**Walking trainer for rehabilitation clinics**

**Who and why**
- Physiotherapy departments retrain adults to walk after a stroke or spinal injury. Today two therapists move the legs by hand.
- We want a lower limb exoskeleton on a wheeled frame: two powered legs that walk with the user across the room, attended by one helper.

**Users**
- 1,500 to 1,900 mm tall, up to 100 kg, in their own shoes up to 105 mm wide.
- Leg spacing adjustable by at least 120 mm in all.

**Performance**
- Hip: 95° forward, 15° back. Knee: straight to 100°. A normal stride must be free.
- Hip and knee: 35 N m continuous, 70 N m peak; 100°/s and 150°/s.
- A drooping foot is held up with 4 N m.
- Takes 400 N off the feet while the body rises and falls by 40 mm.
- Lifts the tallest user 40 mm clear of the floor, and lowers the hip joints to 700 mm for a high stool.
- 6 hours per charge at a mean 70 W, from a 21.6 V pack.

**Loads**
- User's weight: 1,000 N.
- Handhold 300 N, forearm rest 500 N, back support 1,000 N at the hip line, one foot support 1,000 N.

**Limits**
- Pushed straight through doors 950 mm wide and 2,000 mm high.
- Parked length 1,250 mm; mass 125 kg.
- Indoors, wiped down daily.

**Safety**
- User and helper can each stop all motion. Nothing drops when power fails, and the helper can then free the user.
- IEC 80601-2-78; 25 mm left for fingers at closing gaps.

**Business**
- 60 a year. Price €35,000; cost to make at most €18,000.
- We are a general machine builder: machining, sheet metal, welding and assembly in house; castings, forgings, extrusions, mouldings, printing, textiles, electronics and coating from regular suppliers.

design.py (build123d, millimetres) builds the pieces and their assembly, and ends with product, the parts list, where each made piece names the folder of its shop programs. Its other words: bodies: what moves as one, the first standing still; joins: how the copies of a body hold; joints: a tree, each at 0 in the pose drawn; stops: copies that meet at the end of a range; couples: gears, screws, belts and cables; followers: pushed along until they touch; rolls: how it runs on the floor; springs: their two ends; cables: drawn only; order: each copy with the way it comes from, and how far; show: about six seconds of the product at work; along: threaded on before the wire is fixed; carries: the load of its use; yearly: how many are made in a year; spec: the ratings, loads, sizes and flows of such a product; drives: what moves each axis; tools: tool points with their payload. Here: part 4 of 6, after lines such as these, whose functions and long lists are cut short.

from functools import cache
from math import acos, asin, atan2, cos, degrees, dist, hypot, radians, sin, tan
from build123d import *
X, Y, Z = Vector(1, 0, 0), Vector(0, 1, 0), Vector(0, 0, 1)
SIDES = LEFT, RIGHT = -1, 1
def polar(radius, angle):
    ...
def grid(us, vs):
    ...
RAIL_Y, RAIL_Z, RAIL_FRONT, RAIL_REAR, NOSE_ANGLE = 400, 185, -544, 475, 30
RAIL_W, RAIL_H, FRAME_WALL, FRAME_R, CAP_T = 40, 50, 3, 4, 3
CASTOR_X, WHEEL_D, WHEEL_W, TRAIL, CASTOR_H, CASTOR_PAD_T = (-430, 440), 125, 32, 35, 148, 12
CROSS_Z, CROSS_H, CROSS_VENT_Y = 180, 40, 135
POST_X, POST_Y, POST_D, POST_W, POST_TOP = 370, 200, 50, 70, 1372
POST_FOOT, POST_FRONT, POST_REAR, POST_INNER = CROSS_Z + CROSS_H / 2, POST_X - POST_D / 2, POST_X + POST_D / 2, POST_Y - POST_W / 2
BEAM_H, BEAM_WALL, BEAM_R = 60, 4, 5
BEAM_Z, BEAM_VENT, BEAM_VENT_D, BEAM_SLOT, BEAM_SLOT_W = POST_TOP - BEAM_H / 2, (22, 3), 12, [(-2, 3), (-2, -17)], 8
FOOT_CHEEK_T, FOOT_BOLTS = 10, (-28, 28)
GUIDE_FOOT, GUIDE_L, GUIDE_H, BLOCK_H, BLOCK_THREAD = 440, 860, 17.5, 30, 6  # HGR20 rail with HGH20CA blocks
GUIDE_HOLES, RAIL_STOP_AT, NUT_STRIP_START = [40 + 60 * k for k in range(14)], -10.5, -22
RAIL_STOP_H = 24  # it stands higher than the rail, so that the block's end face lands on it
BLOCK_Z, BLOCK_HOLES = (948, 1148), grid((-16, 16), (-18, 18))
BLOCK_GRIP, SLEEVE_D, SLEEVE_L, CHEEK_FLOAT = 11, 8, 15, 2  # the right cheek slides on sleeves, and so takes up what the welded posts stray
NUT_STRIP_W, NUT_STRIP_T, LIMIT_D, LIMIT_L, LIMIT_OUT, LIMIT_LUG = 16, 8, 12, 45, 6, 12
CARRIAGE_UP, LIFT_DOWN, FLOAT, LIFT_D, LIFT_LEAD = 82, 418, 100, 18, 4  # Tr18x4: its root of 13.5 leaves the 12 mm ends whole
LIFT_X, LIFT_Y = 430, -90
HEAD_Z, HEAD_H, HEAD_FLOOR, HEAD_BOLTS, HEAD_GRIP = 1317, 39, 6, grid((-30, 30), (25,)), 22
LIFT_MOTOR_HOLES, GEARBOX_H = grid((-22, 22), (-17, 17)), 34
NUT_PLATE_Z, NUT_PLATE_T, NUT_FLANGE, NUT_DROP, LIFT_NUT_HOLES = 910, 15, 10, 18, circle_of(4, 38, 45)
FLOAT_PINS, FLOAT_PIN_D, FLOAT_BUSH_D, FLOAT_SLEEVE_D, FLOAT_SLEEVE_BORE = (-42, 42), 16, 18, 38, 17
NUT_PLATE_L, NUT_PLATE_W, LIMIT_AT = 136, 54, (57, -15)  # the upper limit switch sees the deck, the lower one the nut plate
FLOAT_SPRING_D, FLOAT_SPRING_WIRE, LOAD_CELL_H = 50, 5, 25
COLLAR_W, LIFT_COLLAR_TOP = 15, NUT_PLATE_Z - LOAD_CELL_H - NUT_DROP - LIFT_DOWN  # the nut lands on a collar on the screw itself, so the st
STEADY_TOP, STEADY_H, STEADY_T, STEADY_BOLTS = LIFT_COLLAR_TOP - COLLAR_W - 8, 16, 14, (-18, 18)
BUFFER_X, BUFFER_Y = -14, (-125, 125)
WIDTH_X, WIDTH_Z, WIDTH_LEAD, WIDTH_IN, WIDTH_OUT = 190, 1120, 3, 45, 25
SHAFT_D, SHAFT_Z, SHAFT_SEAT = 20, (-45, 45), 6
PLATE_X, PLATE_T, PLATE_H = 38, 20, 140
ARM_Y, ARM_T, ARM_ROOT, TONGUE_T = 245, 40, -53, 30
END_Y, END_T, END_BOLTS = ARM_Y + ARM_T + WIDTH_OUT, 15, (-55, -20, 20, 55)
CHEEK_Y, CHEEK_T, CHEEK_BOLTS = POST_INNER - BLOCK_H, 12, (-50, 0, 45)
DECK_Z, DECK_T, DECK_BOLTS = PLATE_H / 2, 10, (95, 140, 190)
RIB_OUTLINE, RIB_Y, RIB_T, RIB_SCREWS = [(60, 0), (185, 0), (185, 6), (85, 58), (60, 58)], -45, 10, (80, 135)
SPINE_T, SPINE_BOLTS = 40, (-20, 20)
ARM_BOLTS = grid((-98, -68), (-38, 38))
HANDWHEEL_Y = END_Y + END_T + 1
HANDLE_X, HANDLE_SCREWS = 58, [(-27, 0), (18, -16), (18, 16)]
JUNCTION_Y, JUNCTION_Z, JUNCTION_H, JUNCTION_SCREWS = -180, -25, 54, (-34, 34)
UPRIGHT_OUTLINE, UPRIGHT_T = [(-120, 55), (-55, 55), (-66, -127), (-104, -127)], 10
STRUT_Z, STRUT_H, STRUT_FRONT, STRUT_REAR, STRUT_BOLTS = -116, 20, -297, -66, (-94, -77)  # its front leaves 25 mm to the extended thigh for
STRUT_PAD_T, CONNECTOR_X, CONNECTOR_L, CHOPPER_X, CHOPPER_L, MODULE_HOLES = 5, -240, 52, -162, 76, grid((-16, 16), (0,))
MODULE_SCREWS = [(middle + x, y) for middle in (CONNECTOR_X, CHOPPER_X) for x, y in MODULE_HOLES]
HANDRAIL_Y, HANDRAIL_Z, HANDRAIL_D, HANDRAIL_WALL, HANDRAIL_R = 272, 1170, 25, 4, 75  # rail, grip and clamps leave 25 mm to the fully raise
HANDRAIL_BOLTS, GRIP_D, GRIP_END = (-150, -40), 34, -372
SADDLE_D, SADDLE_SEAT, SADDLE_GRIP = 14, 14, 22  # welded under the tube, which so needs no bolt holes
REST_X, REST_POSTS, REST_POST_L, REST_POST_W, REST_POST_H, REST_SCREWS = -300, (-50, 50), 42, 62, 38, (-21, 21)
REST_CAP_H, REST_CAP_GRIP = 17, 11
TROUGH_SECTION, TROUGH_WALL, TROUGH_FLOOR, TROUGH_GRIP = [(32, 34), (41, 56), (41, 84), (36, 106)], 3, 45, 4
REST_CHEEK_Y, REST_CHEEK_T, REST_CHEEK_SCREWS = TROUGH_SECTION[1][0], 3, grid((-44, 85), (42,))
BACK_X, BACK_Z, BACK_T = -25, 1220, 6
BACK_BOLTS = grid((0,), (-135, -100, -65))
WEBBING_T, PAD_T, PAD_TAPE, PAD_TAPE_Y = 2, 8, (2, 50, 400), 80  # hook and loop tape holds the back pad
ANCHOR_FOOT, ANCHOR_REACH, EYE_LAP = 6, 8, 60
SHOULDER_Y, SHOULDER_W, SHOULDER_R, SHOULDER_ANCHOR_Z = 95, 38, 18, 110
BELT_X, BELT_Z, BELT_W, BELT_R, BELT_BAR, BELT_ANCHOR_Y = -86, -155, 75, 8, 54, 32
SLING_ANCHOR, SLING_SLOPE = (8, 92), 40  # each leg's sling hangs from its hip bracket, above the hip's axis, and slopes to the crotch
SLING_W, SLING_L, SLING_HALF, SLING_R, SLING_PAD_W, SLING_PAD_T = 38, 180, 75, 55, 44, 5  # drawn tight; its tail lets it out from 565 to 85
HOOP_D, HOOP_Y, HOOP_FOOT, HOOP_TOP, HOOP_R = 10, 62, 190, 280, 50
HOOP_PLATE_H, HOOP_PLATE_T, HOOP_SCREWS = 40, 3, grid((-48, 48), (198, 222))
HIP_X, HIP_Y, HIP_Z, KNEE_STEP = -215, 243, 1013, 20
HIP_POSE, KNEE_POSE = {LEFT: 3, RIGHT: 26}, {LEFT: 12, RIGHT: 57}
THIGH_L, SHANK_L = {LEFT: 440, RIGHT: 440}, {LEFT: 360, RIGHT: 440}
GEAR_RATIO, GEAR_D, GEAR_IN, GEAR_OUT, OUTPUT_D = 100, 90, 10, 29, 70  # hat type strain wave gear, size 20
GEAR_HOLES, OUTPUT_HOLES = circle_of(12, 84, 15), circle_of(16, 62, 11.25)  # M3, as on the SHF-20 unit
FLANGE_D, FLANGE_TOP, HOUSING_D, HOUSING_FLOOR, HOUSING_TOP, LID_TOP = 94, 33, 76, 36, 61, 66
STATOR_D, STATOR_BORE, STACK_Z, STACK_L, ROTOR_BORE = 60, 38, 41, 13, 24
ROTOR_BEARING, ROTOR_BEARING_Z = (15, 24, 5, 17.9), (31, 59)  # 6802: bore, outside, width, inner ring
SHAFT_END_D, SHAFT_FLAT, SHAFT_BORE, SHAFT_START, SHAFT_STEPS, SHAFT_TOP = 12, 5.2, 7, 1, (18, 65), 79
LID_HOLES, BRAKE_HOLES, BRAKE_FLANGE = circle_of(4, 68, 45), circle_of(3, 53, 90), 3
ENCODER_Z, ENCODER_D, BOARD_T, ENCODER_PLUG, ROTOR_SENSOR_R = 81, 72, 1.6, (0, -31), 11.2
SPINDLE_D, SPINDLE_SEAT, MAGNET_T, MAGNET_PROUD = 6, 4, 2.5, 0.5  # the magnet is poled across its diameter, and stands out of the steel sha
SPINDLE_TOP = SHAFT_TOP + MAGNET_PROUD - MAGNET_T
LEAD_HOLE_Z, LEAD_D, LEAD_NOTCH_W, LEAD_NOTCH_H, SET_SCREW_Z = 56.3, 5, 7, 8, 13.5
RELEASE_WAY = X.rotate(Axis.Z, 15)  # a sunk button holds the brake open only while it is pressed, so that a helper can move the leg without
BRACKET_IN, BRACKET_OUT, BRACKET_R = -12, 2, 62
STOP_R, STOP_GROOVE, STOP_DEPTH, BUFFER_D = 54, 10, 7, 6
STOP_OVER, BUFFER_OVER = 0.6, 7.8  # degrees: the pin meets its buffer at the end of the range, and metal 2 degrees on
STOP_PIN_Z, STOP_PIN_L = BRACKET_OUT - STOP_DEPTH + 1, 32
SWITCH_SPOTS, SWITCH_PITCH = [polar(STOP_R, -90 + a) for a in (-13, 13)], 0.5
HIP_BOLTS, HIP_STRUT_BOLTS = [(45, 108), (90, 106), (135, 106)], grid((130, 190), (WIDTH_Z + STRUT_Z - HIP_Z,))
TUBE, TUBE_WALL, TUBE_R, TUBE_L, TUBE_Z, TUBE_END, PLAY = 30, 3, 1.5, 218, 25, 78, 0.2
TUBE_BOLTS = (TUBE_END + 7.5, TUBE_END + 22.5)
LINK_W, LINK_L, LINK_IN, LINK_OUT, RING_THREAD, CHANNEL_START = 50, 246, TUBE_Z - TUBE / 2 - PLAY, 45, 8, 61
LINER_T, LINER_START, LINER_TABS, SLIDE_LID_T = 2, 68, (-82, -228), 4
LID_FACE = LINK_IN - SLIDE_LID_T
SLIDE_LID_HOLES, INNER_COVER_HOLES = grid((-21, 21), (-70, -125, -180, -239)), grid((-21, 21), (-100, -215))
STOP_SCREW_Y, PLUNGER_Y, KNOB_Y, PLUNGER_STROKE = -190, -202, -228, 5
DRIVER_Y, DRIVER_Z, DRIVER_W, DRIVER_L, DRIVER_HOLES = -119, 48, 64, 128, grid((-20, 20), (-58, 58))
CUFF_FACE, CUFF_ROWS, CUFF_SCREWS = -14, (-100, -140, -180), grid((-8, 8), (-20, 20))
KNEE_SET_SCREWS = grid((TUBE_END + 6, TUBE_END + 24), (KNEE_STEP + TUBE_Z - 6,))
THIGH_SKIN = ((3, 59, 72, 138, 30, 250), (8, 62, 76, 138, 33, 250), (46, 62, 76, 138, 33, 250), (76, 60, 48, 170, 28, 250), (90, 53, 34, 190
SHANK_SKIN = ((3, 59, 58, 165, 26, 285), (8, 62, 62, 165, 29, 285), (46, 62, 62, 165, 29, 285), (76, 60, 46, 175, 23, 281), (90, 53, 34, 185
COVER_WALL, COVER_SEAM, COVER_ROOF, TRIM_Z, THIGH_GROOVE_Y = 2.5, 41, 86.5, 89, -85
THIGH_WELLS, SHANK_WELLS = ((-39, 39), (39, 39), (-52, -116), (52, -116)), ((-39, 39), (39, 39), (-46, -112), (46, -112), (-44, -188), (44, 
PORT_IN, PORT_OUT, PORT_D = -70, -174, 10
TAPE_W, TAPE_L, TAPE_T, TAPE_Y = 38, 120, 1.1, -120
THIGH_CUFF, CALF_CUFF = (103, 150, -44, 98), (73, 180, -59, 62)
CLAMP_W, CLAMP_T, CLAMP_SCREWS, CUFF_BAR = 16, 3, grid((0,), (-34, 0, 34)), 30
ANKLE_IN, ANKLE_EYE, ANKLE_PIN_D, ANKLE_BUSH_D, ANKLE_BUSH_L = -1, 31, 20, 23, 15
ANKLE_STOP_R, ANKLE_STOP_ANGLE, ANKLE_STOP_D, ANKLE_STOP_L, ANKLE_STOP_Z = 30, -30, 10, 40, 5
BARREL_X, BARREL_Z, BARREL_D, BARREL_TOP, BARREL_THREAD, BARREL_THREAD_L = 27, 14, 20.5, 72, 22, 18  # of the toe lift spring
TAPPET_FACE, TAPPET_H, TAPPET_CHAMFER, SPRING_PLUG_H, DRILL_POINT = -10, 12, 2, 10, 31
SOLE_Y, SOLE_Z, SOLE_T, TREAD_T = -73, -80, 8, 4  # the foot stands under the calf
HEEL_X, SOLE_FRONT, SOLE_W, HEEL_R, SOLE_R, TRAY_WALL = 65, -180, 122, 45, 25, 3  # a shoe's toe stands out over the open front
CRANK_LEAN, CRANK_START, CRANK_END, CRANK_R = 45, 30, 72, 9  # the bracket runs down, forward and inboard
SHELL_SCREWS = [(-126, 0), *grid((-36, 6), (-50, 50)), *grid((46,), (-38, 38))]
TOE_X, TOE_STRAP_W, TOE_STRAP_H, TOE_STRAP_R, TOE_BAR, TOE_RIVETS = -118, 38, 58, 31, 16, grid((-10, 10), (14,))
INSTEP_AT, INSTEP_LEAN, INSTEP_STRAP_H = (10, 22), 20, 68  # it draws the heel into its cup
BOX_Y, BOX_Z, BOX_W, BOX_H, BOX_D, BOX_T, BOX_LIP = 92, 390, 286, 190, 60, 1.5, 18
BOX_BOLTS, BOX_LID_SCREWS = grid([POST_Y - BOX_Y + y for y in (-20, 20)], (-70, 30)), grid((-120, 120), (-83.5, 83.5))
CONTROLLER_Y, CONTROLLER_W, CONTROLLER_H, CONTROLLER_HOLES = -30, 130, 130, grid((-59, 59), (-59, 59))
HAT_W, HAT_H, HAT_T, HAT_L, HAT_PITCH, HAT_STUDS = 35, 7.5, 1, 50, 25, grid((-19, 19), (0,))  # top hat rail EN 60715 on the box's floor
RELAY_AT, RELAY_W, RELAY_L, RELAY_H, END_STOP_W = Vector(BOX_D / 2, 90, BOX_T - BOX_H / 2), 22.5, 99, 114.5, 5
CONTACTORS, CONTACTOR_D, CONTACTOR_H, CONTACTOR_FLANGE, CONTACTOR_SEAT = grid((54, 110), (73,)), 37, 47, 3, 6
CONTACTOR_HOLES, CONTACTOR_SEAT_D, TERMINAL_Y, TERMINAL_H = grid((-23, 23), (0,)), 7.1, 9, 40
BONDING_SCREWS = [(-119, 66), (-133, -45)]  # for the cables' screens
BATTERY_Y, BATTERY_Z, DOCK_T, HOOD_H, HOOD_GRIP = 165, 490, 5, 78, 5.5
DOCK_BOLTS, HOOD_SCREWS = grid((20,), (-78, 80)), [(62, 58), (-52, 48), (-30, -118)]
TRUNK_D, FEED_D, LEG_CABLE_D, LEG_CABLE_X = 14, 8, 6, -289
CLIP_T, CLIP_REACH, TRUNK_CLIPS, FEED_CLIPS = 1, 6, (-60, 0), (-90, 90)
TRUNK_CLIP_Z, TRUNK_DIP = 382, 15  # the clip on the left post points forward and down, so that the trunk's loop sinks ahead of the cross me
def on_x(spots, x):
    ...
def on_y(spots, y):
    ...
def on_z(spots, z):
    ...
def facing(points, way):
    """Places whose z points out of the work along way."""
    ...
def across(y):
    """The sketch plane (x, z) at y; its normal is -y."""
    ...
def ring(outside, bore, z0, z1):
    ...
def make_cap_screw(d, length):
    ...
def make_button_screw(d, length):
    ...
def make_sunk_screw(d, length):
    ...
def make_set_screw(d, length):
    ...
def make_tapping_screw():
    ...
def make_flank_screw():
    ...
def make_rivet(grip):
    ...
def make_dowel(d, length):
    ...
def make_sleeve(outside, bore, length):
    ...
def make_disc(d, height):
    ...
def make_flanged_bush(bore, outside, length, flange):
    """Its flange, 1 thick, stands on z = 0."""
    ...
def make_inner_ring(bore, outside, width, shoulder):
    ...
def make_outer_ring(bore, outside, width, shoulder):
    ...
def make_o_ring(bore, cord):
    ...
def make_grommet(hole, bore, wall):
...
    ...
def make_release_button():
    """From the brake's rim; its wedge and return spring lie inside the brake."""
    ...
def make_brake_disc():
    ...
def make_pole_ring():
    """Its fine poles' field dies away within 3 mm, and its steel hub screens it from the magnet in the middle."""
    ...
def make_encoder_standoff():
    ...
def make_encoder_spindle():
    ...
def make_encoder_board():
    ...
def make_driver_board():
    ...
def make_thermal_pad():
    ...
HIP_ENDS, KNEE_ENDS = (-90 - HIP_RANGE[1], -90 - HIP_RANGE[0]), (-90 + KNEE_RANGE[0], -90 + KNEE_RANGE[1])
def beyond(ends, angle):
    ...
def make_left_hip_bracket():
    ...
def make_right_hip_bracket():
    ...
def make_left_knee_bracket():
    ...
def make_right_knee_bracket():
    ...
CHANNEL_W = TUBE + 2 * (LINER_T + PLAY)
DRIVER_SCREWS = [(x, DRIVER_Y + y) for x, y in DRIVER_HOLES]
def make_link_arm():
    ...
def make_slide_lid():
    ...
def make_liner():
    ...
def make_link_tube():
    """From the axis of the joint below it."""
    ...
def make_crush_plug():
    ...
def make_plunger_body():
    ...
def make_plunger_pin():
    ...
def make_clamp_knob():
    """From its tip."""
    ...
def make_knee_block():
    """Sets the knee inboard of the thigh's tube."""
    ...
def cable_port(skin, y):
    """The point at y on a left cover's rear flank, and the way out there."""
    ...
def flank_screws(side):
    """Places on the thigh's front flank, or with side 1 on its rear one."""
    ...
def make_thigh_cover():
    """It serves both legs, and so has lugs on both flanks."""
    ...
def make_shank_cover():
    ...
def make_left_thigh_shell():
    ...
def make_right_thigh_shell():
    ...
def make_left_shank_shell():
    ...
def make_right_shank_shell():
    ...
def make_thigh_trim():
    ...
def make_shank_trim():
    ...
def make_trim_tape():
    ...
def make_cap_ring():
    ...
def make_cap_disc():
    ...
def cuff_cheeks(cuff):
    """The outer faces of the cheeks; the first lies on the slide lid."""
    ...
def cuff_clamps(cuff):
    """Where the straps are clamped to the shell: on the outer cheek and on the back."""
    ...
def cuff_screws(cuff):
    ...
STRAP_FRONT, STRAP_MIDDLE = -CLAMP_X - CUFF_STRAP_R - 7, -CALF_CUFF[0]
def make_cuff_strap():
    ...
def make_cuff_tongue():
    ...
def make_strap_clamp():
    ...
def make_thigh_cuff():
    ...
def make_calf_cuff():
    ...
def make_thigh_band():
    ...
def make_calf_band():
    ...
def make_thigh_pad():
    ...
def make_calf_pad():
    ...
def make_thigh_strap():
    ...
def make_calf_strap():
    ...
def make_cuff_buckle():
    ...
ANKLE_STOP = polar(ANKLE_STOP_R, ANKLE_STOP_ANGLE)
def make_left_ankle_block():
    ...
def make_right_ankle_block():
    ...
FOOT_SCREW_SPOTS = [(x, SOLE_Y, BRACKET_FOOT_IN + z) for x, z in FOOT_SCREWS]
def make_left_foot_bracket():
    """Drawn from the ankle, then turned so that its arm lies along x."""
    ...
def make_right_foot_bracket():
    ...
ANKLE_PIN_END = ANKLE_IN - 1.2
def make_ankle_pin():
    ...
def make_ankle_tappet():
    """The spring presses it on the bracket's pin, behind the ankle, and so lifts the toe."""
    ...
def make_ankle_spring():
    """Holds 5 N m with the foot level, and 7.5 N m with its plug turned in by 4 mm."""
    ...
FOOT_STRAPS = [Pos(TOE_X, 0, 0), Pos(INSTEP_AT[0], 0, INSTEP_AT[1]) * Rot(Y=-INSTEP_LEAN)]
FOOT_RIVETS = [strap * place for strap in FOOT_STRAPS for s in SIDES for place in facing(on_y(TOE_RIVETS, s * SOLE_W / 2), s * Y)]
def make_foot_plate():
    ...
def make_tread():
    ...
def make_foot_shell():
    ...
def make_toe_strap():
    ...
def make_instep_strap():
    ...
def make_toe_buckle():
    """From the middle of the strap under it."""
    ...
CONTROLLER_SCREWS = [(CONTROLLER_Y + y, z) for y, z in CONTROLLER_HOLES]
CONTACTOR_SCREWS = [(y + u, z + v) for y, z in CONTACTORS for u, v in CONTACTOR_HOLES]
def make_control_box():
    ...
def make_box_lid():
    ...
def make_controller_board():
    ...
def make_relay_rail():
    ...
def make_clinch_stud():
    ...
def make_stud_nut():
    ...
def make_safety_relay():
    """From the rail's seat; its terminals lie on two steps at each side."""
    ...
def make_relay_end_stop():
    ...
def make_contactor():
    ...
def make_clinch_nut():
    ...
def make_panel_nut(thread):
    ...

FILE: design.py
# ---------------------------------------------------------------- Places


def outboard(side):
    """z outboard and y up, for pieces that are mirrored or the same fore and aft."""
    return Plane((0, 0, 0), x_dir=-side * X, z_dir=side * Y).location


def flipped(side):
    """z outboard and x rearward, for pieces that serve the right side upside down."""
    return Plane((0, 0, 0), x_dir=X, z_dir=side * Y).location


def within(frames, points, way):
    return [frame * place for frame in frames for place in facing(points, way)]


def handed(frames, points, way):
    """The same, for frames that are left and right in turn."""
    hands = [(-1) ** k for k in range(len(frames))]
    return [frame * place for frame, hand in zip(frames, hands) for place in facing([(hand * x, y, z) for x, y, z in points], (hand * way.X, way.Y, way.Z))]


def point_in(frame, point=(0, 0, 0)):
    return (frame * Pos(*point)).position


def way_in(frame, way):
    return (point_in(frame, way) - frame.position).normalized()


CARRIAGE, BACK, BOX = Pos(WIDTH_X, 0, WIDTH_Z), Pos(BACK_X, 0, BACK_Z), Pos(POST_REAR, BOX_Y, BOX_Z)
PLATE = CARRIAGE * Plane.YZ.offset(PLATE_X).location
DECK, HEAD, NUT_PLATE = CARRIAGE * Pos(0, 0, DECK_Z), Pos(LIFT_X, LIFT_Y, HEAD_Z), Pos(LIFT_X, LIFT_Y, NUT_PLATE_Z)
DOCK = Pos(POST_FRONT - DOCK_T, BATTERY_Y, BATTERY_Z) * Plane.YZ.location
RAILS = [Pos(0, s * RAIL_Y, RAIL_Z) for s in SIDES]
CASTORS = [Pos(x, s * RAIL_Y, CASTOR_H) for x in CASTOR_X for s in SIDES]
GUIDES = [Pos(POST_X, s * POST_INNER, 0) * outboard(-s) for s in SIDES]
BLOCKS = [guide * Pos(0, z, 0) for guide in GUIDES for z in BLOCK_Z]
END_PLATES = [CARRIAGE * Pos(0, s * END_Y, 0) * flipped(s) for s in SIDES]
SLIDERS = [CARRIAGE * Pos(0, s * (ARM_Y - TONGUE_T), 0) * flipped(s) for s in SIDES]
COLLARS = [CARRIAGE * Pos(0, s * (ARM_Y - TONGUE_T - WIDTH_IN), SHAFT_Z[0]) * outboard(-s) * Rot(0, 0, -90) for s in SIDES]
ARMS = [CARRIAGE * Pos(0, s * ARM_Y, 0) * outboard(s) for s in SIDES]
STRUTS = [CARRIAGE * Pos(0, s * (ARM_Y + ARM_T / 2), STRUT_Z) * flipped(s) for s in SIDES]
SHELVES = [CARRIAGE * Pos(0, s * (ARM_Y + ARM_T / 2), STRUT_Z + STRUT_H / 2) for s in SIDES]
HANDWHEEL = CARRIAGE * Pos(0, -HANDWHEEL_Y, 0) * outboard(LEFT)
HANDRAILS = [Pos(0, s * HANDRAIL_Y, HANDRAIL_Z) for s in SIDES]
RESTS = [rail * Pos(REST_X, 0, 0) for rail in HANDRAILS]
REST_CLAMPS = [rest * Pos(x, 0, 0) for rest in RESTS for x in REST_POSTS]

PELVIS = {s: Pos(HIP_X, s * HIP_Y, HIP_Z) for s in SIDES}
THIGH = {s: PELVIS[s] * Rot(0, HIP_POSE[s], 0) for s in SIDES}
KNEE = {s: THIGH[s] * Pos(0, -s * KNEE_STEP, -THIGH_L[s]) for s in SIDES}
SHANK = {s: KNEE[s] * Rot(0, -KNEE_POSE[s], 0) for s in SIDES}
FOOT = {s: SHANK[s] * Pos(0, 0, -SHANK_L[s]) for s in SIDES}

# In the order left hip, right hip, left knee, right knee
MOUNTS = [part[s] * outboard(s) for part in (PELVIS, KNEE) for s in SIDES]
LINKS = [part[s] * outboard(s) for part in (THIGH, SHANK) for s in SIDES]
LENGTHS = [part[s] for part in (THIGH_L, SHANK_L) for s in SIDES]
TUBES = [link * Pos(0, -length, TUBE_Z) for link, length in zip(LINKS, LENGTHS)]
CUFFS = [part[s] * Pos(0, s * CUFF_FACE, sum(rows) / 2) * flipped(s) * cuff_cheeks(size)[0].inverse()
         for part, rows, size in ((THIGH, CUFF_ROWS[1:], THIGH_CUFF), (SHANK, CUFF_ROWS[:2], CALF_CUFF)) for s in SIDES]
CUFF_SIZES = [THIGH_CUFF, THIGH_CUFF, CALF_CUFF, CALF_CUFF]
PLUNGERS = handed(LINKS, [(LINK_W / 2, PLUNGER_Y, TUBE_Z)], X)
KNOBS = handed(LINKS[:2], [(TUBE / 2, KNOB_Y, TUBE_Z)], X) + handed(LINKS[2:], [(-TUBE / 2, KNOB_Y, TUBE_Z)], -X)

PORTS = [place for links, skin, y in ((LINKS[:2], THIGH_SKIN, PORT_IN), (LINKS[2:], SHANK_SKIN, PORT_IN), (LINKS[:2], THIGH_SKIN, PORT_OUT))
         for place in handed(links, [cable_port(skin, y)[0]], cable_port(skin, y)[1])]
TRIMS = [link * Pos(0, 0, TRIM_Z + TAPE_T + 1) * Rot(0, 180 * (k % 2), 0) * Pos(0, 0, -1) for k, link in enumerate(LINKS)]
ANKLES = [FOOT[s] * outboard(s) for s in SIDES]
SOLES = [FOOT[s] * Pos(0, s * SOLE_Z, SOLE_Y) for s in SIDES]
BELT_BUCKLE = BACK * Pos(BELT_X + WEBBING_T / 2, 0, BELT_Z)
SHOULDER_BUCKLES = [BACK * Plane(*on_y([down_chest(0)], s * SHOULDER_Y), x_dir=(SHOULDER_WAY.X, 0, SHOULDER_WAY.Y), z_dir=(SHOULDER_WAY.Y, 0, -SHOULDER_WAY.X)).location for s in SIDES]
HANGERS = [Plane(mount.position, x_dir=-s * Y, z_dir=-s * X).location for s, mount in zip(SIDES, handed(MOUNTS[:2], [(*SLING_ANCHOR, BRACKET_IN)], -Z))]
SLINGS = [hanger * Pos(SLING_START) * Rot(Z=-SLING_SLOPE) * Rot(X=-90 * s) for s, hanger in zip(SIDES, HANGERS)]
STRAP_ANCHORS = [BACK * anchor for anchor in ANCHORS[:2]] + [hanger * Plane.YZ.location for hanger in HANGERS]
STRAP_CLAMPS = [cuff * clamp for cuff, size in zip(CUFFS, CUFF_SIZES) for clamp in cuff_clamps(size)]
CUFF_BUCKLES = [clamp * Pos(STRAP_FRONT - WEBBING_T / 2, 0, STRAP_MIDDLE) for clamp in STRAP_CLAMPS[::2]]
TOE_BUCKLES = [sole * strap * Pos(0, 0, height) for sole in SOLES for strap, height in zip(FOOT_STRAPS, (TOE_STRAP_H, INSTEP_STRAP_H))]
BARRELS = handed(ANKLES, [(BARREL_X, TAPPET_FACE, BARREL_Z)], Y)
CLIPS = [plane.location for plane in (
    *[Plane((POST_REAR, y, CROSS_Z - TRUNK_D / 2 - CLIP_REACH), x_dir=Z, z_dir=X) for y in TRUNK_CLIPS],
    Plane((POST_X, -POST_INNER, TRUNK_CLIP_Z), x_dir=Z.rotate(Axis.Y, -TRUNK_DIP), z_dir=Y),
    *[Plane(point_in(PLATE, (y, -DECK_Z, PLATE_T / 2)), x_dir=X, z_dir=-Z) for y in FEED_CLIPS])]
STEADY, GUARD, LIFT_COLLAR = (Pos(LIFT_X, LIFT_Y, z) for z in (STEADY_TOP, (STEADY_TOP + HEAD_Z) / 2, LIFT_COLLAR_TOP - COLLAR_W))
LIMITS = [HEAD * Pos(*LIMIT_AT), STEADY * Pos(*LIMIT_AT) * Rot(X=180)]
PIN_TOPS = [Pos(LIFT_X + x, LIFT_Y, WIDTH_Z + DECK_Z) for x in FLOAT_PINS]
RIVET_NUTS = [*facing([(POST_X + BUFFER_X, y, POST_TOP - BEAM_H) for y in BUFFER_Y], -Z), *facing([(POST_REAR, y - POST_Y, STEADY_TOP - STEADY_H / 2) for y in STEADY_BOLTS], X),
              *within([BOX], on_x(BOX_BOLTS, 0), X), *within([DOCK], on_z(DOCK_BOLTS, DOCK_T), -Z)]
LIFT_BEARING = (12, 32, 15.9, 19)
POST_BACK = Pos(POST_REAR, POST_Y, 0) * Plane.YZ.location
RELAY = BOX * Pos(RELAY_AT)
RELEASES = within(LINKS, [RELEASE_HOLE + Z * LID_TOP], RELEASE_WAY)

if __name__ == "__main__":
    assembly = Compound(children=[
        Pos(POST_X, 0, CROSS_Z) * make_cross_member(),  # Cross member-1
        *[rail * make_floor_rail() for rail in RAILS],  # Floor rail
        *[rail * Pos(RAIL_FRONT, 0, 0) * Rot(0, NOSE_ANGLE - 90, 0) * make_nose_cap() for rail in RAILS],  # Nose cap
        *[rail * Pos(RAIL_REAR, 0, 0) * Rot(0, 90, 0) * make_rail_cap() for rail in RAILS],  # Rail cap
        *[castor * make_castor_pad() for castor in CASTORS],  # Castor pad
        *[castor * make_castor_stem() for castor in CASTORS],  # Castor stem
        *[castor * make_castor_fork() for castor in CASTORS],  # Castor fork
        *[castor * Pos(-TRAIL, 0, WHEEL_D / 2 - CASTOR_H) * Rot(90, 0, 0) * make_castor_wheel() for castor in CASTORS],  # Castor wheel
        Pos(POST_X, -POST_Y, 0) * make_left_post(),  # Left post-1
        Pos(POST_X, POST_Y, 0) * make_right_post(),  # Right post-1
        Pos(POST_X, 0, BEAM_Z) * make_top_beam(),  # Top beam-1
        *[Pos(POST_X, s * POST_Y, POST_TOP) * make_post_cap() for s in SIDES],  # Post cap
        *[Pos(POST_FRONT - FOOT_CHEEK_T, s * POST_Y, CROSS_Z) * Plane.YZ.location * make_front_foot_cheek() for s in SIDES],  # Front foot cheek
        *[Pos(POST_REAR, s * POST_Y, CROSS_Z) * Plane.YZ.location * make_rear_foot_cheek() for s in SIDES],  # Rear foot cheek
        *[p * make_cap_screw(10, 70) for p in facing([(POST_REAR + FOOT_CHEEK_T, s * POST_Y + y, CROSS_Z) for s in SIDES for y in FOOT_BOLTS], X)],  # Post bolt

        *[p * make_rivet_nut(6) for p in RIVET_NUTS],  # Rivet nut
        *[p * make_rivet_nut(8) for p in within([HEAD], on_x(HEAD_BOLTS, POST_REAR - LIFT_X), X)],  # Head rivet nut
        *[guide * Pos(0, GUIDE_FOOT, -FRAME_WALL - NUT_STRIP_T / 2) * make_nut_strip() for guide in GUIDES],  # Nut strip
        *[guide * Pos(0, GUIDE_FOOT, 0) * make_lift_rail() for guide in GUIDES],  # Lift rail
        *[p * make_cap_screw(5, 20) for p in within(GUIDES, [(0, GUIDE_FOOT + y, GUIDE_H - 8.5) for y in GUIDE_HOLES], Z)],  # Rail screw
        *[block * make_lift_block() for block in BLOCKS],  # Lift block
        *[p * make_cap_screw(5, 16) for p in within(BLOCKS[:2], on_z(BLOCK_HOLES, BLOCK_H + BLOCK_GRIP), Z)],  # Block screw
        *[p * make_sleeve(SLEEVE_D - 0.04, 5.3, SLEEVE_L) for p in within(BLOCKS[2:], on_z(BLOCK_HOLES, BLOCK_H), Z)],  # Block sleeve
        *[p * make_cap_screw(5, 20) for p in within(BLOCKS[2:], on_z(BLOCK_HOLES, BLOCK_H + SLEEVE_L), Z)],  # Sleeve screw
        *[guide * Pos(0, GUIDE_FOOT + RAIL_STOP_AT, 0) * make_sleeve(20, 5.3, RAIL_STOP_H) for guide in GUIDES],  # Rail stop
        *[guide * Pos(0, GUIDE_FOOT + RAIL_STOP_AT, RAIL_STOP_H) * make_cap_screw(5, 35) for guide in GUIDES],  # Rail stop screw
        *[Pos(POST_X + BUFFER_X, y, POST_TOP - BEAM_H) * make_lift_buffer() for y in BUFFER_Y],  # Lift buffer
        HEAD * make_lift_head(),  # Lift head-1
        *[p * make_cap_screw(8, 40) for p in within([HEAD], on_x(HEAD_BOLTS, POST_REAR + HEAD_GRIP - LIFT_X), X)],  # Head screw
        HEAD * Pos(0, 0, HEAD_FLOOR) * make_outer_ring(*LIFT_BEARING),  # Lift bearing outer ring-1
        HEAD * Pos(0, 0, HEAD_FLOOR) * make_inner_ring(*LIFT_BEARING),  # Lift bearing inner ring-1
        HEAD * Pos(0, 0, HEAD_FLOOR) * make_lift_screw(),  # Lift screw-1
        HEAD * Pos(0, 0, HEAD_FLOOR + LIFT_BEARING[2]) * make_lock_nut(),  # Lift lock nut-1
        HEAD * Pos(0, 0, HEAD_FLOOR + LIFT_BEARING[2]) * make_bearing_spacer(),  # Bearing spacer-1
        HEAD * Pos(0, 0, HEAD_H) * make_lift_motor(),  # Lift motor-1
        HEAD * Pos(0, 0, HEAD_H) * make_lift_motor_output(),  # Lift motor output-1
        *[p * make_cap_screw(5, 45) for p in within([HEAD], on_z(LIFT_MOTOR_HOLES, HEAD_H + GEARBOX_H), Z)],  # Lift motor screw
        LIFT_COLLAR * make_stop_collar(LIFT_D),  # Lift collar-1
        *[p * make_cap_screw(6, 16) for p in within([LIFT_COLLAR], [(5, *COLLAR_SCREW)], X)],  # Lift collar screw
        STEADY * make_screw_steady(),  # Screw steady-1
        STEADY * make_flanged_bush(12, 14, 15, 20),  # Steady bush-1
        *[p * make_cap_screw(6, 35) for p in facing([(POST_REAR + STEADY_T, y - POST_Y, STEADY_TOP - STEADY_H / 2) for y in STEADY_BOLTS], X)],  # Steady screw
        *[limit * Pos(0, 0, -LIMIT_OUT) * make_limit_switch() for limit in LIMITS],  # Lift limit switch
        *[limit * Pos(0, 0, z) * make_panel_nut(LIMIT_D) for limit, wall in zip(LIMITS, (LIMIT_LUG, STEADY_H)) for z in (-4, wall)],  # Limit nut
        NUT_PLATE * make_nut_plate(),  # Nut plate-1
        NUT_PLATE * make_load_cell(),  # Load cell-1
        *[p * make_cap_screw(5, 20) for p in within([NUT_PLATE], on_z(LIFT_NUT_HOLES, NUT_FLANGE), Z)],  # Load cell screw
        NUT_PLATE * Pos(0, 0, -LOAD_CELL_H) * make_lift_nut(),  # Lift nut-1
        *[p * make_cap_screw(5, 20) for p in within([NUT_PLATE], on_z(LIFT_NUT_HOLES, -LOAD_CELL_H - NUT_FLANGE), -Z)],  # Lift nut screw
        *[p * make_flanged_bush(FLOAT_PIN_D, FLOAT_BUSH_D, 9, 24) for p in within([NUT_PLATE], [(x, 0, 0) for x in FLOAT_PINS], -Z)],  # Float bush
        *[NUT_PLATE * Pos(x, 0, NUT_PLATE_T) * make_float_sleeve() for x in FLOAT_PINS],  # Float sleeve
        *[NUT_PLATE * Pos(x, 0, NUT_PLATE_T) * make_float_spring() for x in FLOAT_PINS],  # Float spring
        *[top * make_float_pin() for top in PIN_TOPS],  # Float pin
        *[top * Pos(0, 0, DECK_T) * make_cap_screw(8, 25) for top in PIN_TOPS],  # Float pin screw
        *[p * make_sleeve(24, 8.4, 2) for p in within(PIN_TOPS, [(0, 0, -FLOAT_PIN_L)], -Z)],  # Float washer
        *[p * make_button_screw(8, 16) for p in within(PIN_TOPS, [(0, 0, -FLOAT_PIN_L - 2)], -Z)],  # Float washer screw
        GUARD * make_screw_guard(),  # Screw guard-1
        *[p * make_sleeve(15, 5.3, 1.2) for p in within([GUARD], GUARD_HOLES, X)],  # Guard washer
        *[p * Pos(0, 0, 1.2) * make_button_screw(5, 16) for p in within([GUARD], GUARD_HOLES, X)],  # Guard screw, nylon patch

        CARRIAGE * across(CHEEK_T / 2 - CHEEK_Y).location * make_carriage_cheek(),  # Carriage cheek-1
        CARRIAGE * across(CHEEK_Y - CHEEK_T / 2).location * make_floating_cheek(),  # Floating cheek-1
        PLATE * make_carriage_plate(),  # Carriage plate-1
        *[p * make_cap_screw(6, 35) for p in within([PLATE], on_z(grid([s * (CHEEK_Y - CHEEK_T / 2) for s in SIDES], CHEEK_BOLTS), 0), -Z)],  # Cheek screw
        DECK * make_carriage_deck(),  # Carriage deck-1
        *[p * make_button_screw(6, 20) for p in within([DECK], on_z(DECK_HOLES, DECK_T), Z)],  # Deck screw
        DECK * Pos(0, 0, DECK_T) * across(RIB_Y).location * make_deck_rib(),  # Deck rib-1
        *[p * make_cap_screw(6, 20) for p in within([DECK], [(x, RIB_Y, 0) for x in RIB_SCREWS], -Z)],  # Rib screw
        DECK * Pos(HANDLE_X, 0, DECK_T) * make_guide_handle(),  # Guide handle-1
        *[DECK * Pos(HANDLE_X + x, y, DECK_T) * Rot(180, 0, 0) * ring(7, 6, -12, 0) for x, y in HANDLE_SCREWS],  # Handle insert
        *[p * make_cap_screw(6, 20) for p in within([DECK * Pos(HANDLE_X, 0, 0)], on_z(HANDLE_SCREWS, 0), -Z)],  # Handle screw
        PLATE * Pos(JUNCTION_Y, JUNCTION_Z, PLATE_T) * make_junction_box(),  # Junction box-1
        *[PLATE * Pos(JUNCTION_Y, JUNCTION_Z + z, PLATE_T + 3) * make_cap_screw(4, 10) for z in JUNCTION_SCREWS],  # Junction screw
        CARRIAGE * Plane.XZ.location * make_spine(),  # Spine-1
        *[p * make_cap_screw(8, 35) for p in within([PLATE], on_z(grid((-10, 10), SPINE_BOLTS), PLATE_T), Z)],  # Spine screw
        *[end * make_end_plate() for end in END_PLATES],  # End plate
        *[p * make_cap_screw(6, 35) for p in within(END_PLATES, [(PLATE_X + PLATE_T, y, END_T / 2) for y in END_BOLTS], X)],  # End plate screw
        *[end * Rot(180, 0, 0) * make_flanged_bush(10, 12, 15, 18) for end in END_PLATES],  # Width bush
        *[CARRIAGE * Pos(0, 0, z) * Plane.XZ.location * make_width_shaft() for z in SHAFT_Z],  # Width shaft
        *[p * make_button_screw(8, 20) for p in within(END_PLATES, [(0, y, END_T) for y in SHAFT_Z], Z)],  # Shaft screw
        *[collar * make_stop_collar(SHAFT_D) for collar in COLLARS],  # Stop collar
        *[p * make_cap_screw(6, 16) for p in within(COLLARS, [(5, *COLLAR_SCREW)], X)],  # Collar screw
        CARRIAGE * outboard(LEFT) * make_width_screw(),  # Width screw-1
        HANDWHEEL * make_handwheel(),  # Handwheel-1
        *[p * make_set_screw(5, 10) for p in within([HANDWHEEL], [(0, 14, 6)], Y)],  # Handwheel set screw

        *[slider * make_slider() for slider in SLIDERS],  # Slider
        *[slider * Pos(0, y, z) * make_sleeve(23, SHAFT_D + 0.04, 20) for slider in SLIDERS for z in (1, TONGUE_T + ARM_T - 21) for y in SHAFT_Z],  # Slider bush
        *[slider * Rot(180, 0, 0) * make_width_nut() for slider in SLIDERS],  # Width nut
        *[p * make_cap_screw(4, 16) for p in within(SLIDERS, on_z(WIDTH_NUT_HOLES, -6), -Z)],  # Width nut screw
        ARMS[0] * make_left_side_arm(),  # Left side arm-1
        ARMS[1] * make_right_side_arm(),  # Right side arm-1
        *[p * make_cap_screw(8, 35) for p in within(SLIDERS, on_z(ARM_BOLTS, 9), -Z)],  # Arm screw
        *[CARRIAGE * across(s * (ARM_Y + ARM_T + UPRIGHT_T / 2)).location * make_upright() for s in SIDES],  # Upright
        *[p * make_button_screw(8, 30) for p in handed(ARMS, on_z(ARM_BOLTS, ARM_T + UPRIGHT_T), Z)],  # Upright screw
        *[strut * make_strut() for strut in STRUTS],  # Strut
        *[shelf * make_strut_pad() for shelf in SHELVES],  # Strut pad
        *[shelf * Pos(CONNECTOR_X, 0, STRUT_PAD_T) * make_leg_connector() for shelf in SHELVES],  # Leg connector
        *[shelf * Pos(CHOPPER_X, 0, STRUT_PAD_T) * make_braking_chopper() for shelf in SHELVES],  # Braking chopper
        *[p * make_button_screw(4, 35) for p in within(SHELVES, on_z(MODULE_SCREWS, -STRUT_H), -Z)],  # Module screw
        *[p * make_button_screw(6, 20) for p in within(STRUTS, [(x, 0, ARM_T / 2 + UPRIGHT_T) for x in STRUT_BOLTS], Z)],  # Strut rear screw
        *[p * make_button_screw(6, 50) for p in within(STRUTS, [(x, 0, ARM_T / 2) for x, _ in from_hip(HIP_STRUT_BOLTS)], Z)],  # Strut front screw

        *[rail * make_handrail() for rail in HANDRAILS],  # Handrail
        *[rail * make_grip() for rail in HANDRAILS],  # Grip
        *[p * make_user_stop_switch() for p in within(HANDRAILS[:1], [HORN_TIP], HORN_WAY)],  # User stop button
        *[p * make_tube_plug(GRIP_D, 12) for p in within(HANDRAILS[1:], [HORN_TIP], HORN_WAY)],  # Horn cap
        *[p * make_cable_plug() for p in within(HANDRAILS, [TAIL_TIP], TAIL_WAY)],  # Handrail plug
        *[rail * Pos(x, 0, SADDLE_FOOT) * make_saddle() for rail in HANDRAILS for x in HANDRAIL_BOLTS],  # Saddle
        *[p * make_cap_screw(8, 35) for p in within(HANDRAILS, [(x, 0, SADDLE_FOOT - SADDLE_GRIP) for x in HANDRAIL_BOLTS], -Z)],  # Handrail screw
        *[clamp * make_rest_post() for clamp in REST_CLAMPS],  # Rest post
        *[clamp * make_rest_cap() for clamp in REST_CLAMPS],  # Rest cap
        *[p * make_cap_screw(5, 25) for p in within(REST_CLAMPS, [(0, y, -REST_CAP_GRIP) for y in REST_SCREWS], -Z)],  # Rest clamp screw
        *[rest * make_forearm_trough() for rest in RESTS],  # Forearm trough
        *[p * make_button_screw(5, 16) for p in within(RESTS, on_z(TROUGH_SCREWS, REST_POST_H + TROUGH_GRIP), Z)],  # Trough screw, thread lock
        *[rest * across(s * (REST_CHEEK_Y + REST_CHEEK_T / 2)).location * make_rest_cheek() for rest in RESTS for s in SIDES],  # Rest cheek
        *[p * make_tapping_screw() for rest in RESTS for s in SIDES for p in within([rest], on_y(REST_CHEEK_SCREWS, s * (REST_CHEEK_Y + REST_CHEEK_T)), s * Y)],  # Rest cheek screw
        *[rest * Pos(0, 0, TROUGH_FLOOR) * make_forearm_pad() for rest in RESTS],  # Forearm pad

        BACK * make_back_plate(),  # Back plate-1
        *[p * make_button_screw(8, 20) for p in within([BACK], on_x(BACK_BOLTS, 0), -X)],  # Back screw, thread lock
        *[BACK * Pos(0, s * PAD_TAPE_Y, 0) * make_pad_tape() for s in SIDES],  # Pad tape
        BACK * Pos(-PAD_TAPE[0], 0, 0) * make_back_pad(),  # Back pad-1
        BACK * Pos(BACK_T, 0, 0) * make_hoop_plate(),  # Hoop plate-1
        BACK * Pos(BACK_T + HOOP_PLATE_T + HOOP_D / 2, 0, 0) * make_back_hoop(),  # Back hoop-1
        *[p * make_button_screw(5, 8) for p in within([BACK], on_x(HOOP_SCREWS, BACK_T + HOOP_PLATE_T), X)],  # Hoop screw
        *[anchor * make_webbing_anchor(SHOULDER_W) for anchor in STRAP_ANCHORS],  # Strap anchor
        *[BACK * anchor * make_webbing_anchor(BELT_W) for anchor in ANCHORS[2:]],  # Belt anchor
        *[BACK * screw * Pos(0, 0, ANCHOR_FOOT) * make_button_screw(6, 12) for screw in ANCHOR_SCREWS],  # Anchor screw, thread lock
        *[BACK * Pos(0, s * SHOULDER_Y, 0) * make_shoulder_tab() for s in SIDES],  # Shoulder tab
        *[buckle * make_shoulder_buckle() for buckle in SHOULDER_BUCKLES],  # Shoulder buckle
        *[BACK * Pos(0, s * SHOULDER_Y, 0) * make_shoulder_strap() for s in SIDES],  # Shoulder strap
        *[BACK * Pos(0, 0, BELT_Z) * Rot(X=turn) * make_waist_belt() for turn in (0, 180)],  # Waist belt
        BELT_BUCKLE * make_belt_buckle(),  # Belt buckle-1
        *[p * make_button_screw(6, 16) for p in handed(MOUNTS[:2], on_z(SLING_ANCHOR_HOLES, BRACKET_IN - ANCHOR_FOOT), -Z)],  # Sling anchor screw, thread lock
        *[hanger * make_sling_hanger() for hanger in HANGERS],  # Sling hanger
        *[sling * make_seat_sling() for sling in SLINGS],  # Seat sling
        *[sling * Pos(SLING_L / 2, -SLING_HALF) * Rot(X=90) * make_sling_buckle() for sling in SLINGS],  # Sling buckle
        *[sling * make_sling_pad() for sling in SLINGS],  # Sling pad

        MOUNTS[0] * make_left_hip_bracket(),  # Left hip bracket-1
        MOUNTS[1] * make_right_hip_bracket(),  # Right hip bracket-1
        *[p * make_button_screw(8, 30) for p in handed(MOUNTS[:2], on_z(HIP_BOLTS, BRACKET_IN), -Z)],  # Hip screw
        MOUNTS[2] * make_left_knee_bracket(),  # Left knee bracket-1
        MOUNTS[3] * make_right_knee_bracket(),  # Right knee bracket-1
        *[mount * make_knee_block() for mount in MOUNTS[2:]],  # Knee block
        *[tube * make_crush_plug() for tube in TUBES[:2]],  # Crush plug
        *[p * make_cap_screw(6, 70) for p in within(TUBES[:2], [(0, y, TUBE / 2) for y in TUBE_BOLTS], Z)],  # Knee screw
        *[p * make_set_screw(6, 8) for p in within(MOUNTS[2:], on_x(KNEE_SET_SCREWS, TUBE / 2 + 8), X)],  # Knee set screw
        *[p * make_disc(BUFFER_D - 0.1, STOP_DEPTH - 1) for mounts, ends in ((MOUNTS[:2], HIP_ENDS), (MOUNTS[2:], KNEE_ENDS))
          for p in handed(mounts, [(*polar(STOP_R, a), BRACKET_OUT - STOP_DEPTH) for a in beyond(ends, BUFFER_OVER)], Z)],  # Stop buffer
        *[mount * make_circular_spline() for mount in MOUNTS],  # Circular spline
        *[mount * Pos(0, 0, 0.4) * make_o_ring(53, 1) for mount in MOUNTS],  # Output O-ring
        *[p * make_cap_screw(3, 12) for p in within(MOUNTS, on_z(OUTPUT_HOLES, BRACKET_IN + 5.5), -Z)],  # Output screw
        *[mount * make_encoder_spindle() for mount in MOUNTS],  # Encoder spindle
        *[p * make_sunk_screw(3, 16) for p in within(MOUNTS, [(0, 0, BRACKET_IN)], -Z)],  # Spindle screw
        *[mount * Pos(0, 0, SPINDLE_TOP) * make_disc(SPINDLE_D, MAGNET_T) for mount in MOUNTS],  # Output encoder magnet

        *[link * make_flexspline() for link in LINKS],  # Flexspline
        *[link * Pos(0, 0, GEAR_IN) * make_lip_seal() for link in LINKS],  # Output seal
        *[link * Pos(0, 0, GEAR_OUT - 0.4) * make_o_ring(72, 1) for link in LINKS],  # Housing O-ring
        *[p * make_cap_screw(3, 30) for p in within(LINKS, on_z(GEAR_HOLES, GEAR_IN), -Z)],  # Gear screw
        *[link * make_drive_housing() for link in LINKS],  # Drive housing
        *[link * make_stator() for link in LINKS],  # Stator

        *[link * Pos(0, -(HOUSING_D + STATOR_D) / 4, HOUSING_TOP) * make_lead_bush() for link in LINKS],  # Lead bush
        *[link * Pos(0, 0, z) * make_outer_ring(*ROTOR_BEARING) for link in LINKS for z in ROTOR_BEARING_Z],  # Rotor bearing outer ring
        *[link * Pos(0, 0, z) * make_inner_ring(*ROTOR_BEARING) for link in LINKS for z in ROTOR_BEARING_Z],  # Rotor bearing inner ring
        *[link * Pos(0, 0, ROTOR_BEARING_Z[1] + ROTOR_BEARING[2]) * make_sleeve(23.8, 20, 0.5) for link in LINKS],  # Preload washer
        *[link * make_rotor_shaft() for link in LINKS],  # Rotor shaft
        *[link * make_rotor() for link in LINKS],  # Rotor
        *[link * make_wave_generator() for link in LINKS],  # Wave generator
        *[p * make_set_screw(3, 6) for p in within(LINKS, [(0, SHAFT_FLAT + 6, SET_SCREW_Z)], Y)],  # Generator set screw
        *[link * make_drive_lid() for link in LINKS],  # Drive lid
        *[p * make_cap_screw(3, 12) for p in within(LINKS, on_z(LID_HOLES, LID_TOP), Z)],  # Drive lid screw
        *[link * Pos(0, 0, LID_TOP) * make_brake() for link in LINKS],  # Brake
        *[link * Pos(0, 0, LID_TOP) * make_brake_disc() for link in LINKS],  # Brake disc
        *[release * make_release_button() for release in RELEASES],  # Brake release button
        *[link * make_pole_ring() for link in LINKS],  # Rotor encoder magnet
        *[p * make_encoder_standoff() for p in within(LINKS, on_z(BRAKE_HOLES, LID_TOP + BRAKE_FLANGE), Z)],  # Encoder standoff
        *[link * Pos(0, 0, ENCODER_Z + BOARD_T) * Rot(0, 180, 0) * make_encoder_board() for link in LINKS],  # Encoder board
        *[p * make_button_screw(3, 8) for p in within(LINKS, on_z(BRAKE_HOLES, ENCODER_Z + BOARD_T), Z)],  # Encoder screw

        *[link * make_link_arm() for link in LINKS],  # Link arm
        *[link * Pos(0, -STOP_R, STOP_PIN_Z) * make_dowel(8, STOP_PIN_L) for link in LINKS],  # Stop pin
        *[p * make_travel_switch() for p in within(LINKS, on_z(SWITCH_SPOTS, BRACKET_OUT + 0.6), Z)],  # Travel switch
        *[link * Pos(0, DRIVER_Y + 36, LINK_OUT) * make_thermal_pad() for link in LINKS],  # Thermal pad
        *[link * Pos(0, DRIVER_Y, DRIVER_Z) * make_driver_board() for link in LINKS],  # Driver board
        *[p * make_button_screw(3, 8) for p in within(LINKS, on_z(DRIVER_SCREWS, DRIVER_Z + BOARD_T), Z)],  # Driver screw
        *[link * Pos(s * (CHANNEL_W - LINER_T) / 2, 0, TUBE_Z) * make_liner() for link in LINKS for s in SIDES],  # Liner
        *[tube * make_link_tube() for tube in TUBES],  # Link tube
        *[link * make_slide_lid() for link in LINKS],  # Slide lid
        *[p * make_sunk_screw(4, 12) for p in within(LINKS, on_z(SLIDE_LID_HOLES, LID_FACE), -Z)],  # Slide lid screw
        *[link * Pos(0, STOP_SCREW_Y, LINK_OUT) * make_cap_screw(5, 10) for link in LINKS],  # Slide stop screw
        *[plunger * make_plunger_body() for plunger in PLUNGERS],  # Index plunger
        *[plunger * make_plunger_pin() for plunger in PLUNGERS],  # Index pin
        *[knob * make_clamp_knob() for knob in KNOBS],  # Clamp knob

        LINKS[0] * make_left_thigh_shell(),  # Left thigh shell-1
        LINKS[1] * make_right_thigh_shell(),  # Right thigh shell-1
        LINKS[2] * make_left_shank_shell(),  # Left shank shell-1
        LINKS[3] * make_right_shank_shell(),  # Right shank shell-1
        *[p * make_button_screw(4, 16) for p in within(LINKS, on_z(INNER_COVER_HOLES, THIGH_SKIN[0][0]), -Z)],  # Shell screw
        *[link * make_thigh_cover() for link in LINKS[:2]],  # Thigh cover
        *[link * make_shank_cover() for link in LINKS[2:]],  # Shank cover
        *[p * make_tapping_screw() for links, wells in ((LINKS[:2], THIGH_WELLS), (LINKS[2:], SHANK_WELLS)) for p in within(links, on_z(wells, COVER_SEAM + 3), Z)],  # Cover screw
        *[link * place.location * make_flank_screw() for s, link in zip(SIDES, LINKS) for place in flank_screws(s)],  # Flank screw
        *[link * Pos(0, TAPE_Y, TRIM_Z) * make_trim_tape() for link in LINKS],  # Trim tape
        *[trim * make_thigh_trim() for trim in TRIMS[:2]],  # Thigh trim
        *[trim * make_shank_trim() for trim in TRIMS[2:]],  # Shank trim
        *[link * Pos(0, 0, TRIM_Z) * make_cap_ring() for link in LINKS],  # Cap ring
        *[link * Pos(0, 0, TRIM_Z) * make_cap_disc() for link in LINKS],  # Cap disc
        *[port * make_grommet(PORT_D, 6.5, COVER_WALL) for port in PORTS],  # Cover grommet

        *[cuff * make_thigh_cuff() for cuff in CUFFS[:2]],  # Thigh cuff
        *[cuff * make_calf_cuff() for cuff in CUFFS[2:]],  # Calf cuff
        *[cuff * make_thigh_band() for cuff in CUFFS[:2]],  # Thigh band
        *[cuff * make_calf_band() for cuff in CUFFS[2:]],  # Calf band
        *[cuff * p * make_sunk_screw(5, 20) for cuff, size in zip(CUFFS, CUFF_SIZES) for p in cuff_screws(size)],  # Cuff screw, thread lock
        *[cuff * make_thigh_pad() for cuff in CUFFS[:2]],  # Thigh pad
        *[cuff * make_calf_pad() for cuff in CUFFS[2:]],  # Calf pad
        *[cuff * make_thigh_strap() for cuff in CUFFS[:2]],  # Thigh strap
        *[cuff * make_calf_strap() for cuff in CUFFS[2:]],  # Calf strap
        *[clamp * make_cuff_strap() for clamp in STRAP_CLAMPS[::2]],  # Cuff strap
        *[clamp * make_cuff_tongue() for clamp in STRAP_CLAMPS[::2]],  # Cuff tongue
        *[buckle * make_cuff_buckle() for buckle in CUFF_BUCKLES],  # Cuff buckle
        *[clamp * Pos(0, 0, WEBBING_T) * make_strap_clamp() for clamp in STRAP_CLAMPS],  # Strap clamp
        *[p * make_button_screw(4, 12) for p in within(STRAP_CLAMPS, on_z(CLAMP_SCREWS, WEBBING_T + CLAMP_T), Z)],  # Strap clamp screw

        ANKLES[0] * make_left_ankle_block(),  # Left ankle block-1
        ANKLES[1] * make_right_ankle_block(),  # Right ankle block-1
        *[p * make_button_screw(6, 20) for p in within(TUBES[2:], [(0, y, TUBE / 2) for y in TUBE_BOLTS], Z)],  # Ankle block screw, thread lock
        *[p * make_flanged_bush(ANKLE_PIN_D, ANKLE_BUSH_D, ANKLE_BUSH_L, 30) for ankle in ANKLES for z, way in ((ANKLE_IN, -Z), (ANKLE_EYE, Z)) for p in within([ankle], [(0, 0, z)], way)],  # Ankle bush
        *[barrel * make_ankle_tappet() for barrel in BARRELS],  # Ankle tappet
        *[barrel * Pos(0, 0, TAPPET_H) * make_ankle_spring() for barrel in BARRELS],  # Ankle spring
        *[barrel * Pos(0, 0, BARREL_TOP - TAPPET_FACE) * make_set_screw(BARREL_THREAD, SPRING_PLUG_H) for barrel in BARRELS],  # Spring plug
        ANKLES[0] * Rot(Z=CRANK_LEAN) * make_left_foot_bracket(),  # Left foot bracket-1
        ANKLES[1] * Rot(Z=-CRANK_LEAN) * make_right_foot_bracket(),  # Right foot bracket-1
        *[p * make_dowel(ANKLE_STOP_D, ANKLE_STOP_L) for p in handed(ANKLES, [(*ANKLE_STOP, ANKLE_STOP_Z)], Z)],  # Ankle stop pin
        *[ankle * make_ankle_pin() for ankle in ANKLES],  # Ankle pin
        *[p * make_sleeve(30, 8.4, 2) for p in within(ANKLES, [(0, 0, ANKLE_PIN_END)], -Z)],  # Ankle washer
        *[p * make_button_screw(8, 16) for p in within(ANKLES, [(0, 0, ANKLE_PIN_END - 2)], -Z)],  # Ankle pin screw
        *[sole * Pos(0, 0, -SOLE_T / 2) * Rot(180 * k, 0, 0) * make_foot_plate() for k, sole in enumerate(SOLES)],  # Foot plate
        *[p * Pos(0, 0, SOLE_T) * make_button_screw(6, 20) for p in handed(ANKLES, FOOT_SCREW_SPOTS, -Y)],  # Foot plate screw
        *[sole * Pos(0, 0, -SOLE_T - TREAD_T) * make_tread() for sole in SOLES],  # Tread
        *[sole * make_foot_shell() for sole in SOLES],  # Foot shell
        *[p * make_sunk_screw(4, 10) for p in within(SOLES, on_z(SHELL_SCREWS, TRAY_WALL), Z)],  # Foot shell screw
        *[sole * FOOT_STRAPS[0] * Rot(Z=turn) * make_toe_strap() for sole in SOLES for turn in (0, 180)],  # Toe strap
        *[sole * FOOT_STRAPS[1] * Rot(Z=turn) * make_instep_strap() for sole in SOLES for turn in (0, 180)],  # Instep strap
        *[buckle * make_toe_buckle() for buckle in TOE_BUCKLES],  # Toe buckle
        *[sole * p * Pos(0, 0, WEBBING_T) * make_sleeve(12, 4.3, 1) for sole in SOLES for p in FOOT_RIVETS],  # Strap washer
        *[sole * p * Pos(0, 0, WEBBING_T + 1) * make_rivet(TRAY_WALL + WEBBING_T + 1) for sole in SOLES for p in FOOT_RIVETS],  # Toe rivet

        BOX * make_control_box(),  # Control box-1
        *[p * make_sleeve(18, 6.4, 1.6) for p in within([BOX], on_x(BOX_BOLTS, BOX_T), X)],  # Box washer
        *[p * make_button_screw(6, 20) for p in within([BOX], on_x(BOX_BOLTS, BOX_T + 1.6), X)],  # Box screw, thread lock
        *[p * make_sleeve(4.2, 3, 8) for p in within([BOX], on_x(CONTROLLER_SCREWS, 0), X)],  # Box standoff
        *[p * make_clinch_nut() for p in within([BOX], on_x(BOX_LID_SCREWS, BOX_D - BOX_T), -X) + within([BOX], on_x(BONDING_SCREWS, BOX_T), X)],  # Box nut
        *[p * make_button_screw(4, 8) for p in within([BOX], on_x(BONDING_SCREWS, 0), -X)],  # Bonding screw
        BOX * Pos(8, CONTROLLER_Y, 0) * Plane.YZ.location * make_controller_board(),  # Controller board-1
        *[p * make_button_screw(3, 8) for p in within([BOX], on_x(CONTROLLER_SCREWS, 8 + BOARD_T), X)],  # Controller screw
        *[RELAY * Pos(*stud, -BOX_T) * make_clinch_stud() for stud in HAT_STUDS],  # Relay rail stud
        RELAY * make_relay_rail(),  # Relay rail-1
        *[RELAY * Pos(*stud, HAT_T) * make_stud_nut() for stud in HAT_STUDS],  # Relay rail nut
        RELAY * make_safety_relay(),  # Safety relay-1
        *[RELAY * Pos(s * (RELAY_W + END_STOP_W) / 2, 0) * make_relay_end_stop() for s in SIDES],  # Relay end stop
        *[p * make_sleeve(CONTACTOR_SEAT_D, 4, CONTACTOR_SEAT) for p in within([BOX], on_x(CONTACTOR_SCREWS, 0), X)],  # Contactor standoff
        *[BOX * Pos(CONTACTOR_SEAT, *at) * Plane.YZ.location * make_contactor() for at in CONTACTORS],  # Contactor
        *[p * make_button_screw(4, 8) for p in within([BOX], on_x(CONTACTOR_SCREWS, CONTACTOR_SEAT + CONTACTOR_FLANGE), X)],  # Contactor screw
        BOX * make_box_lid(),  # Box lid-1
        *[p * make_button_screw(4, 8) for p in within([BOX], on_x(BOX_LID_SCREWS, BOX_D + BOX_T), X)],  # Box lid screw, thread lock
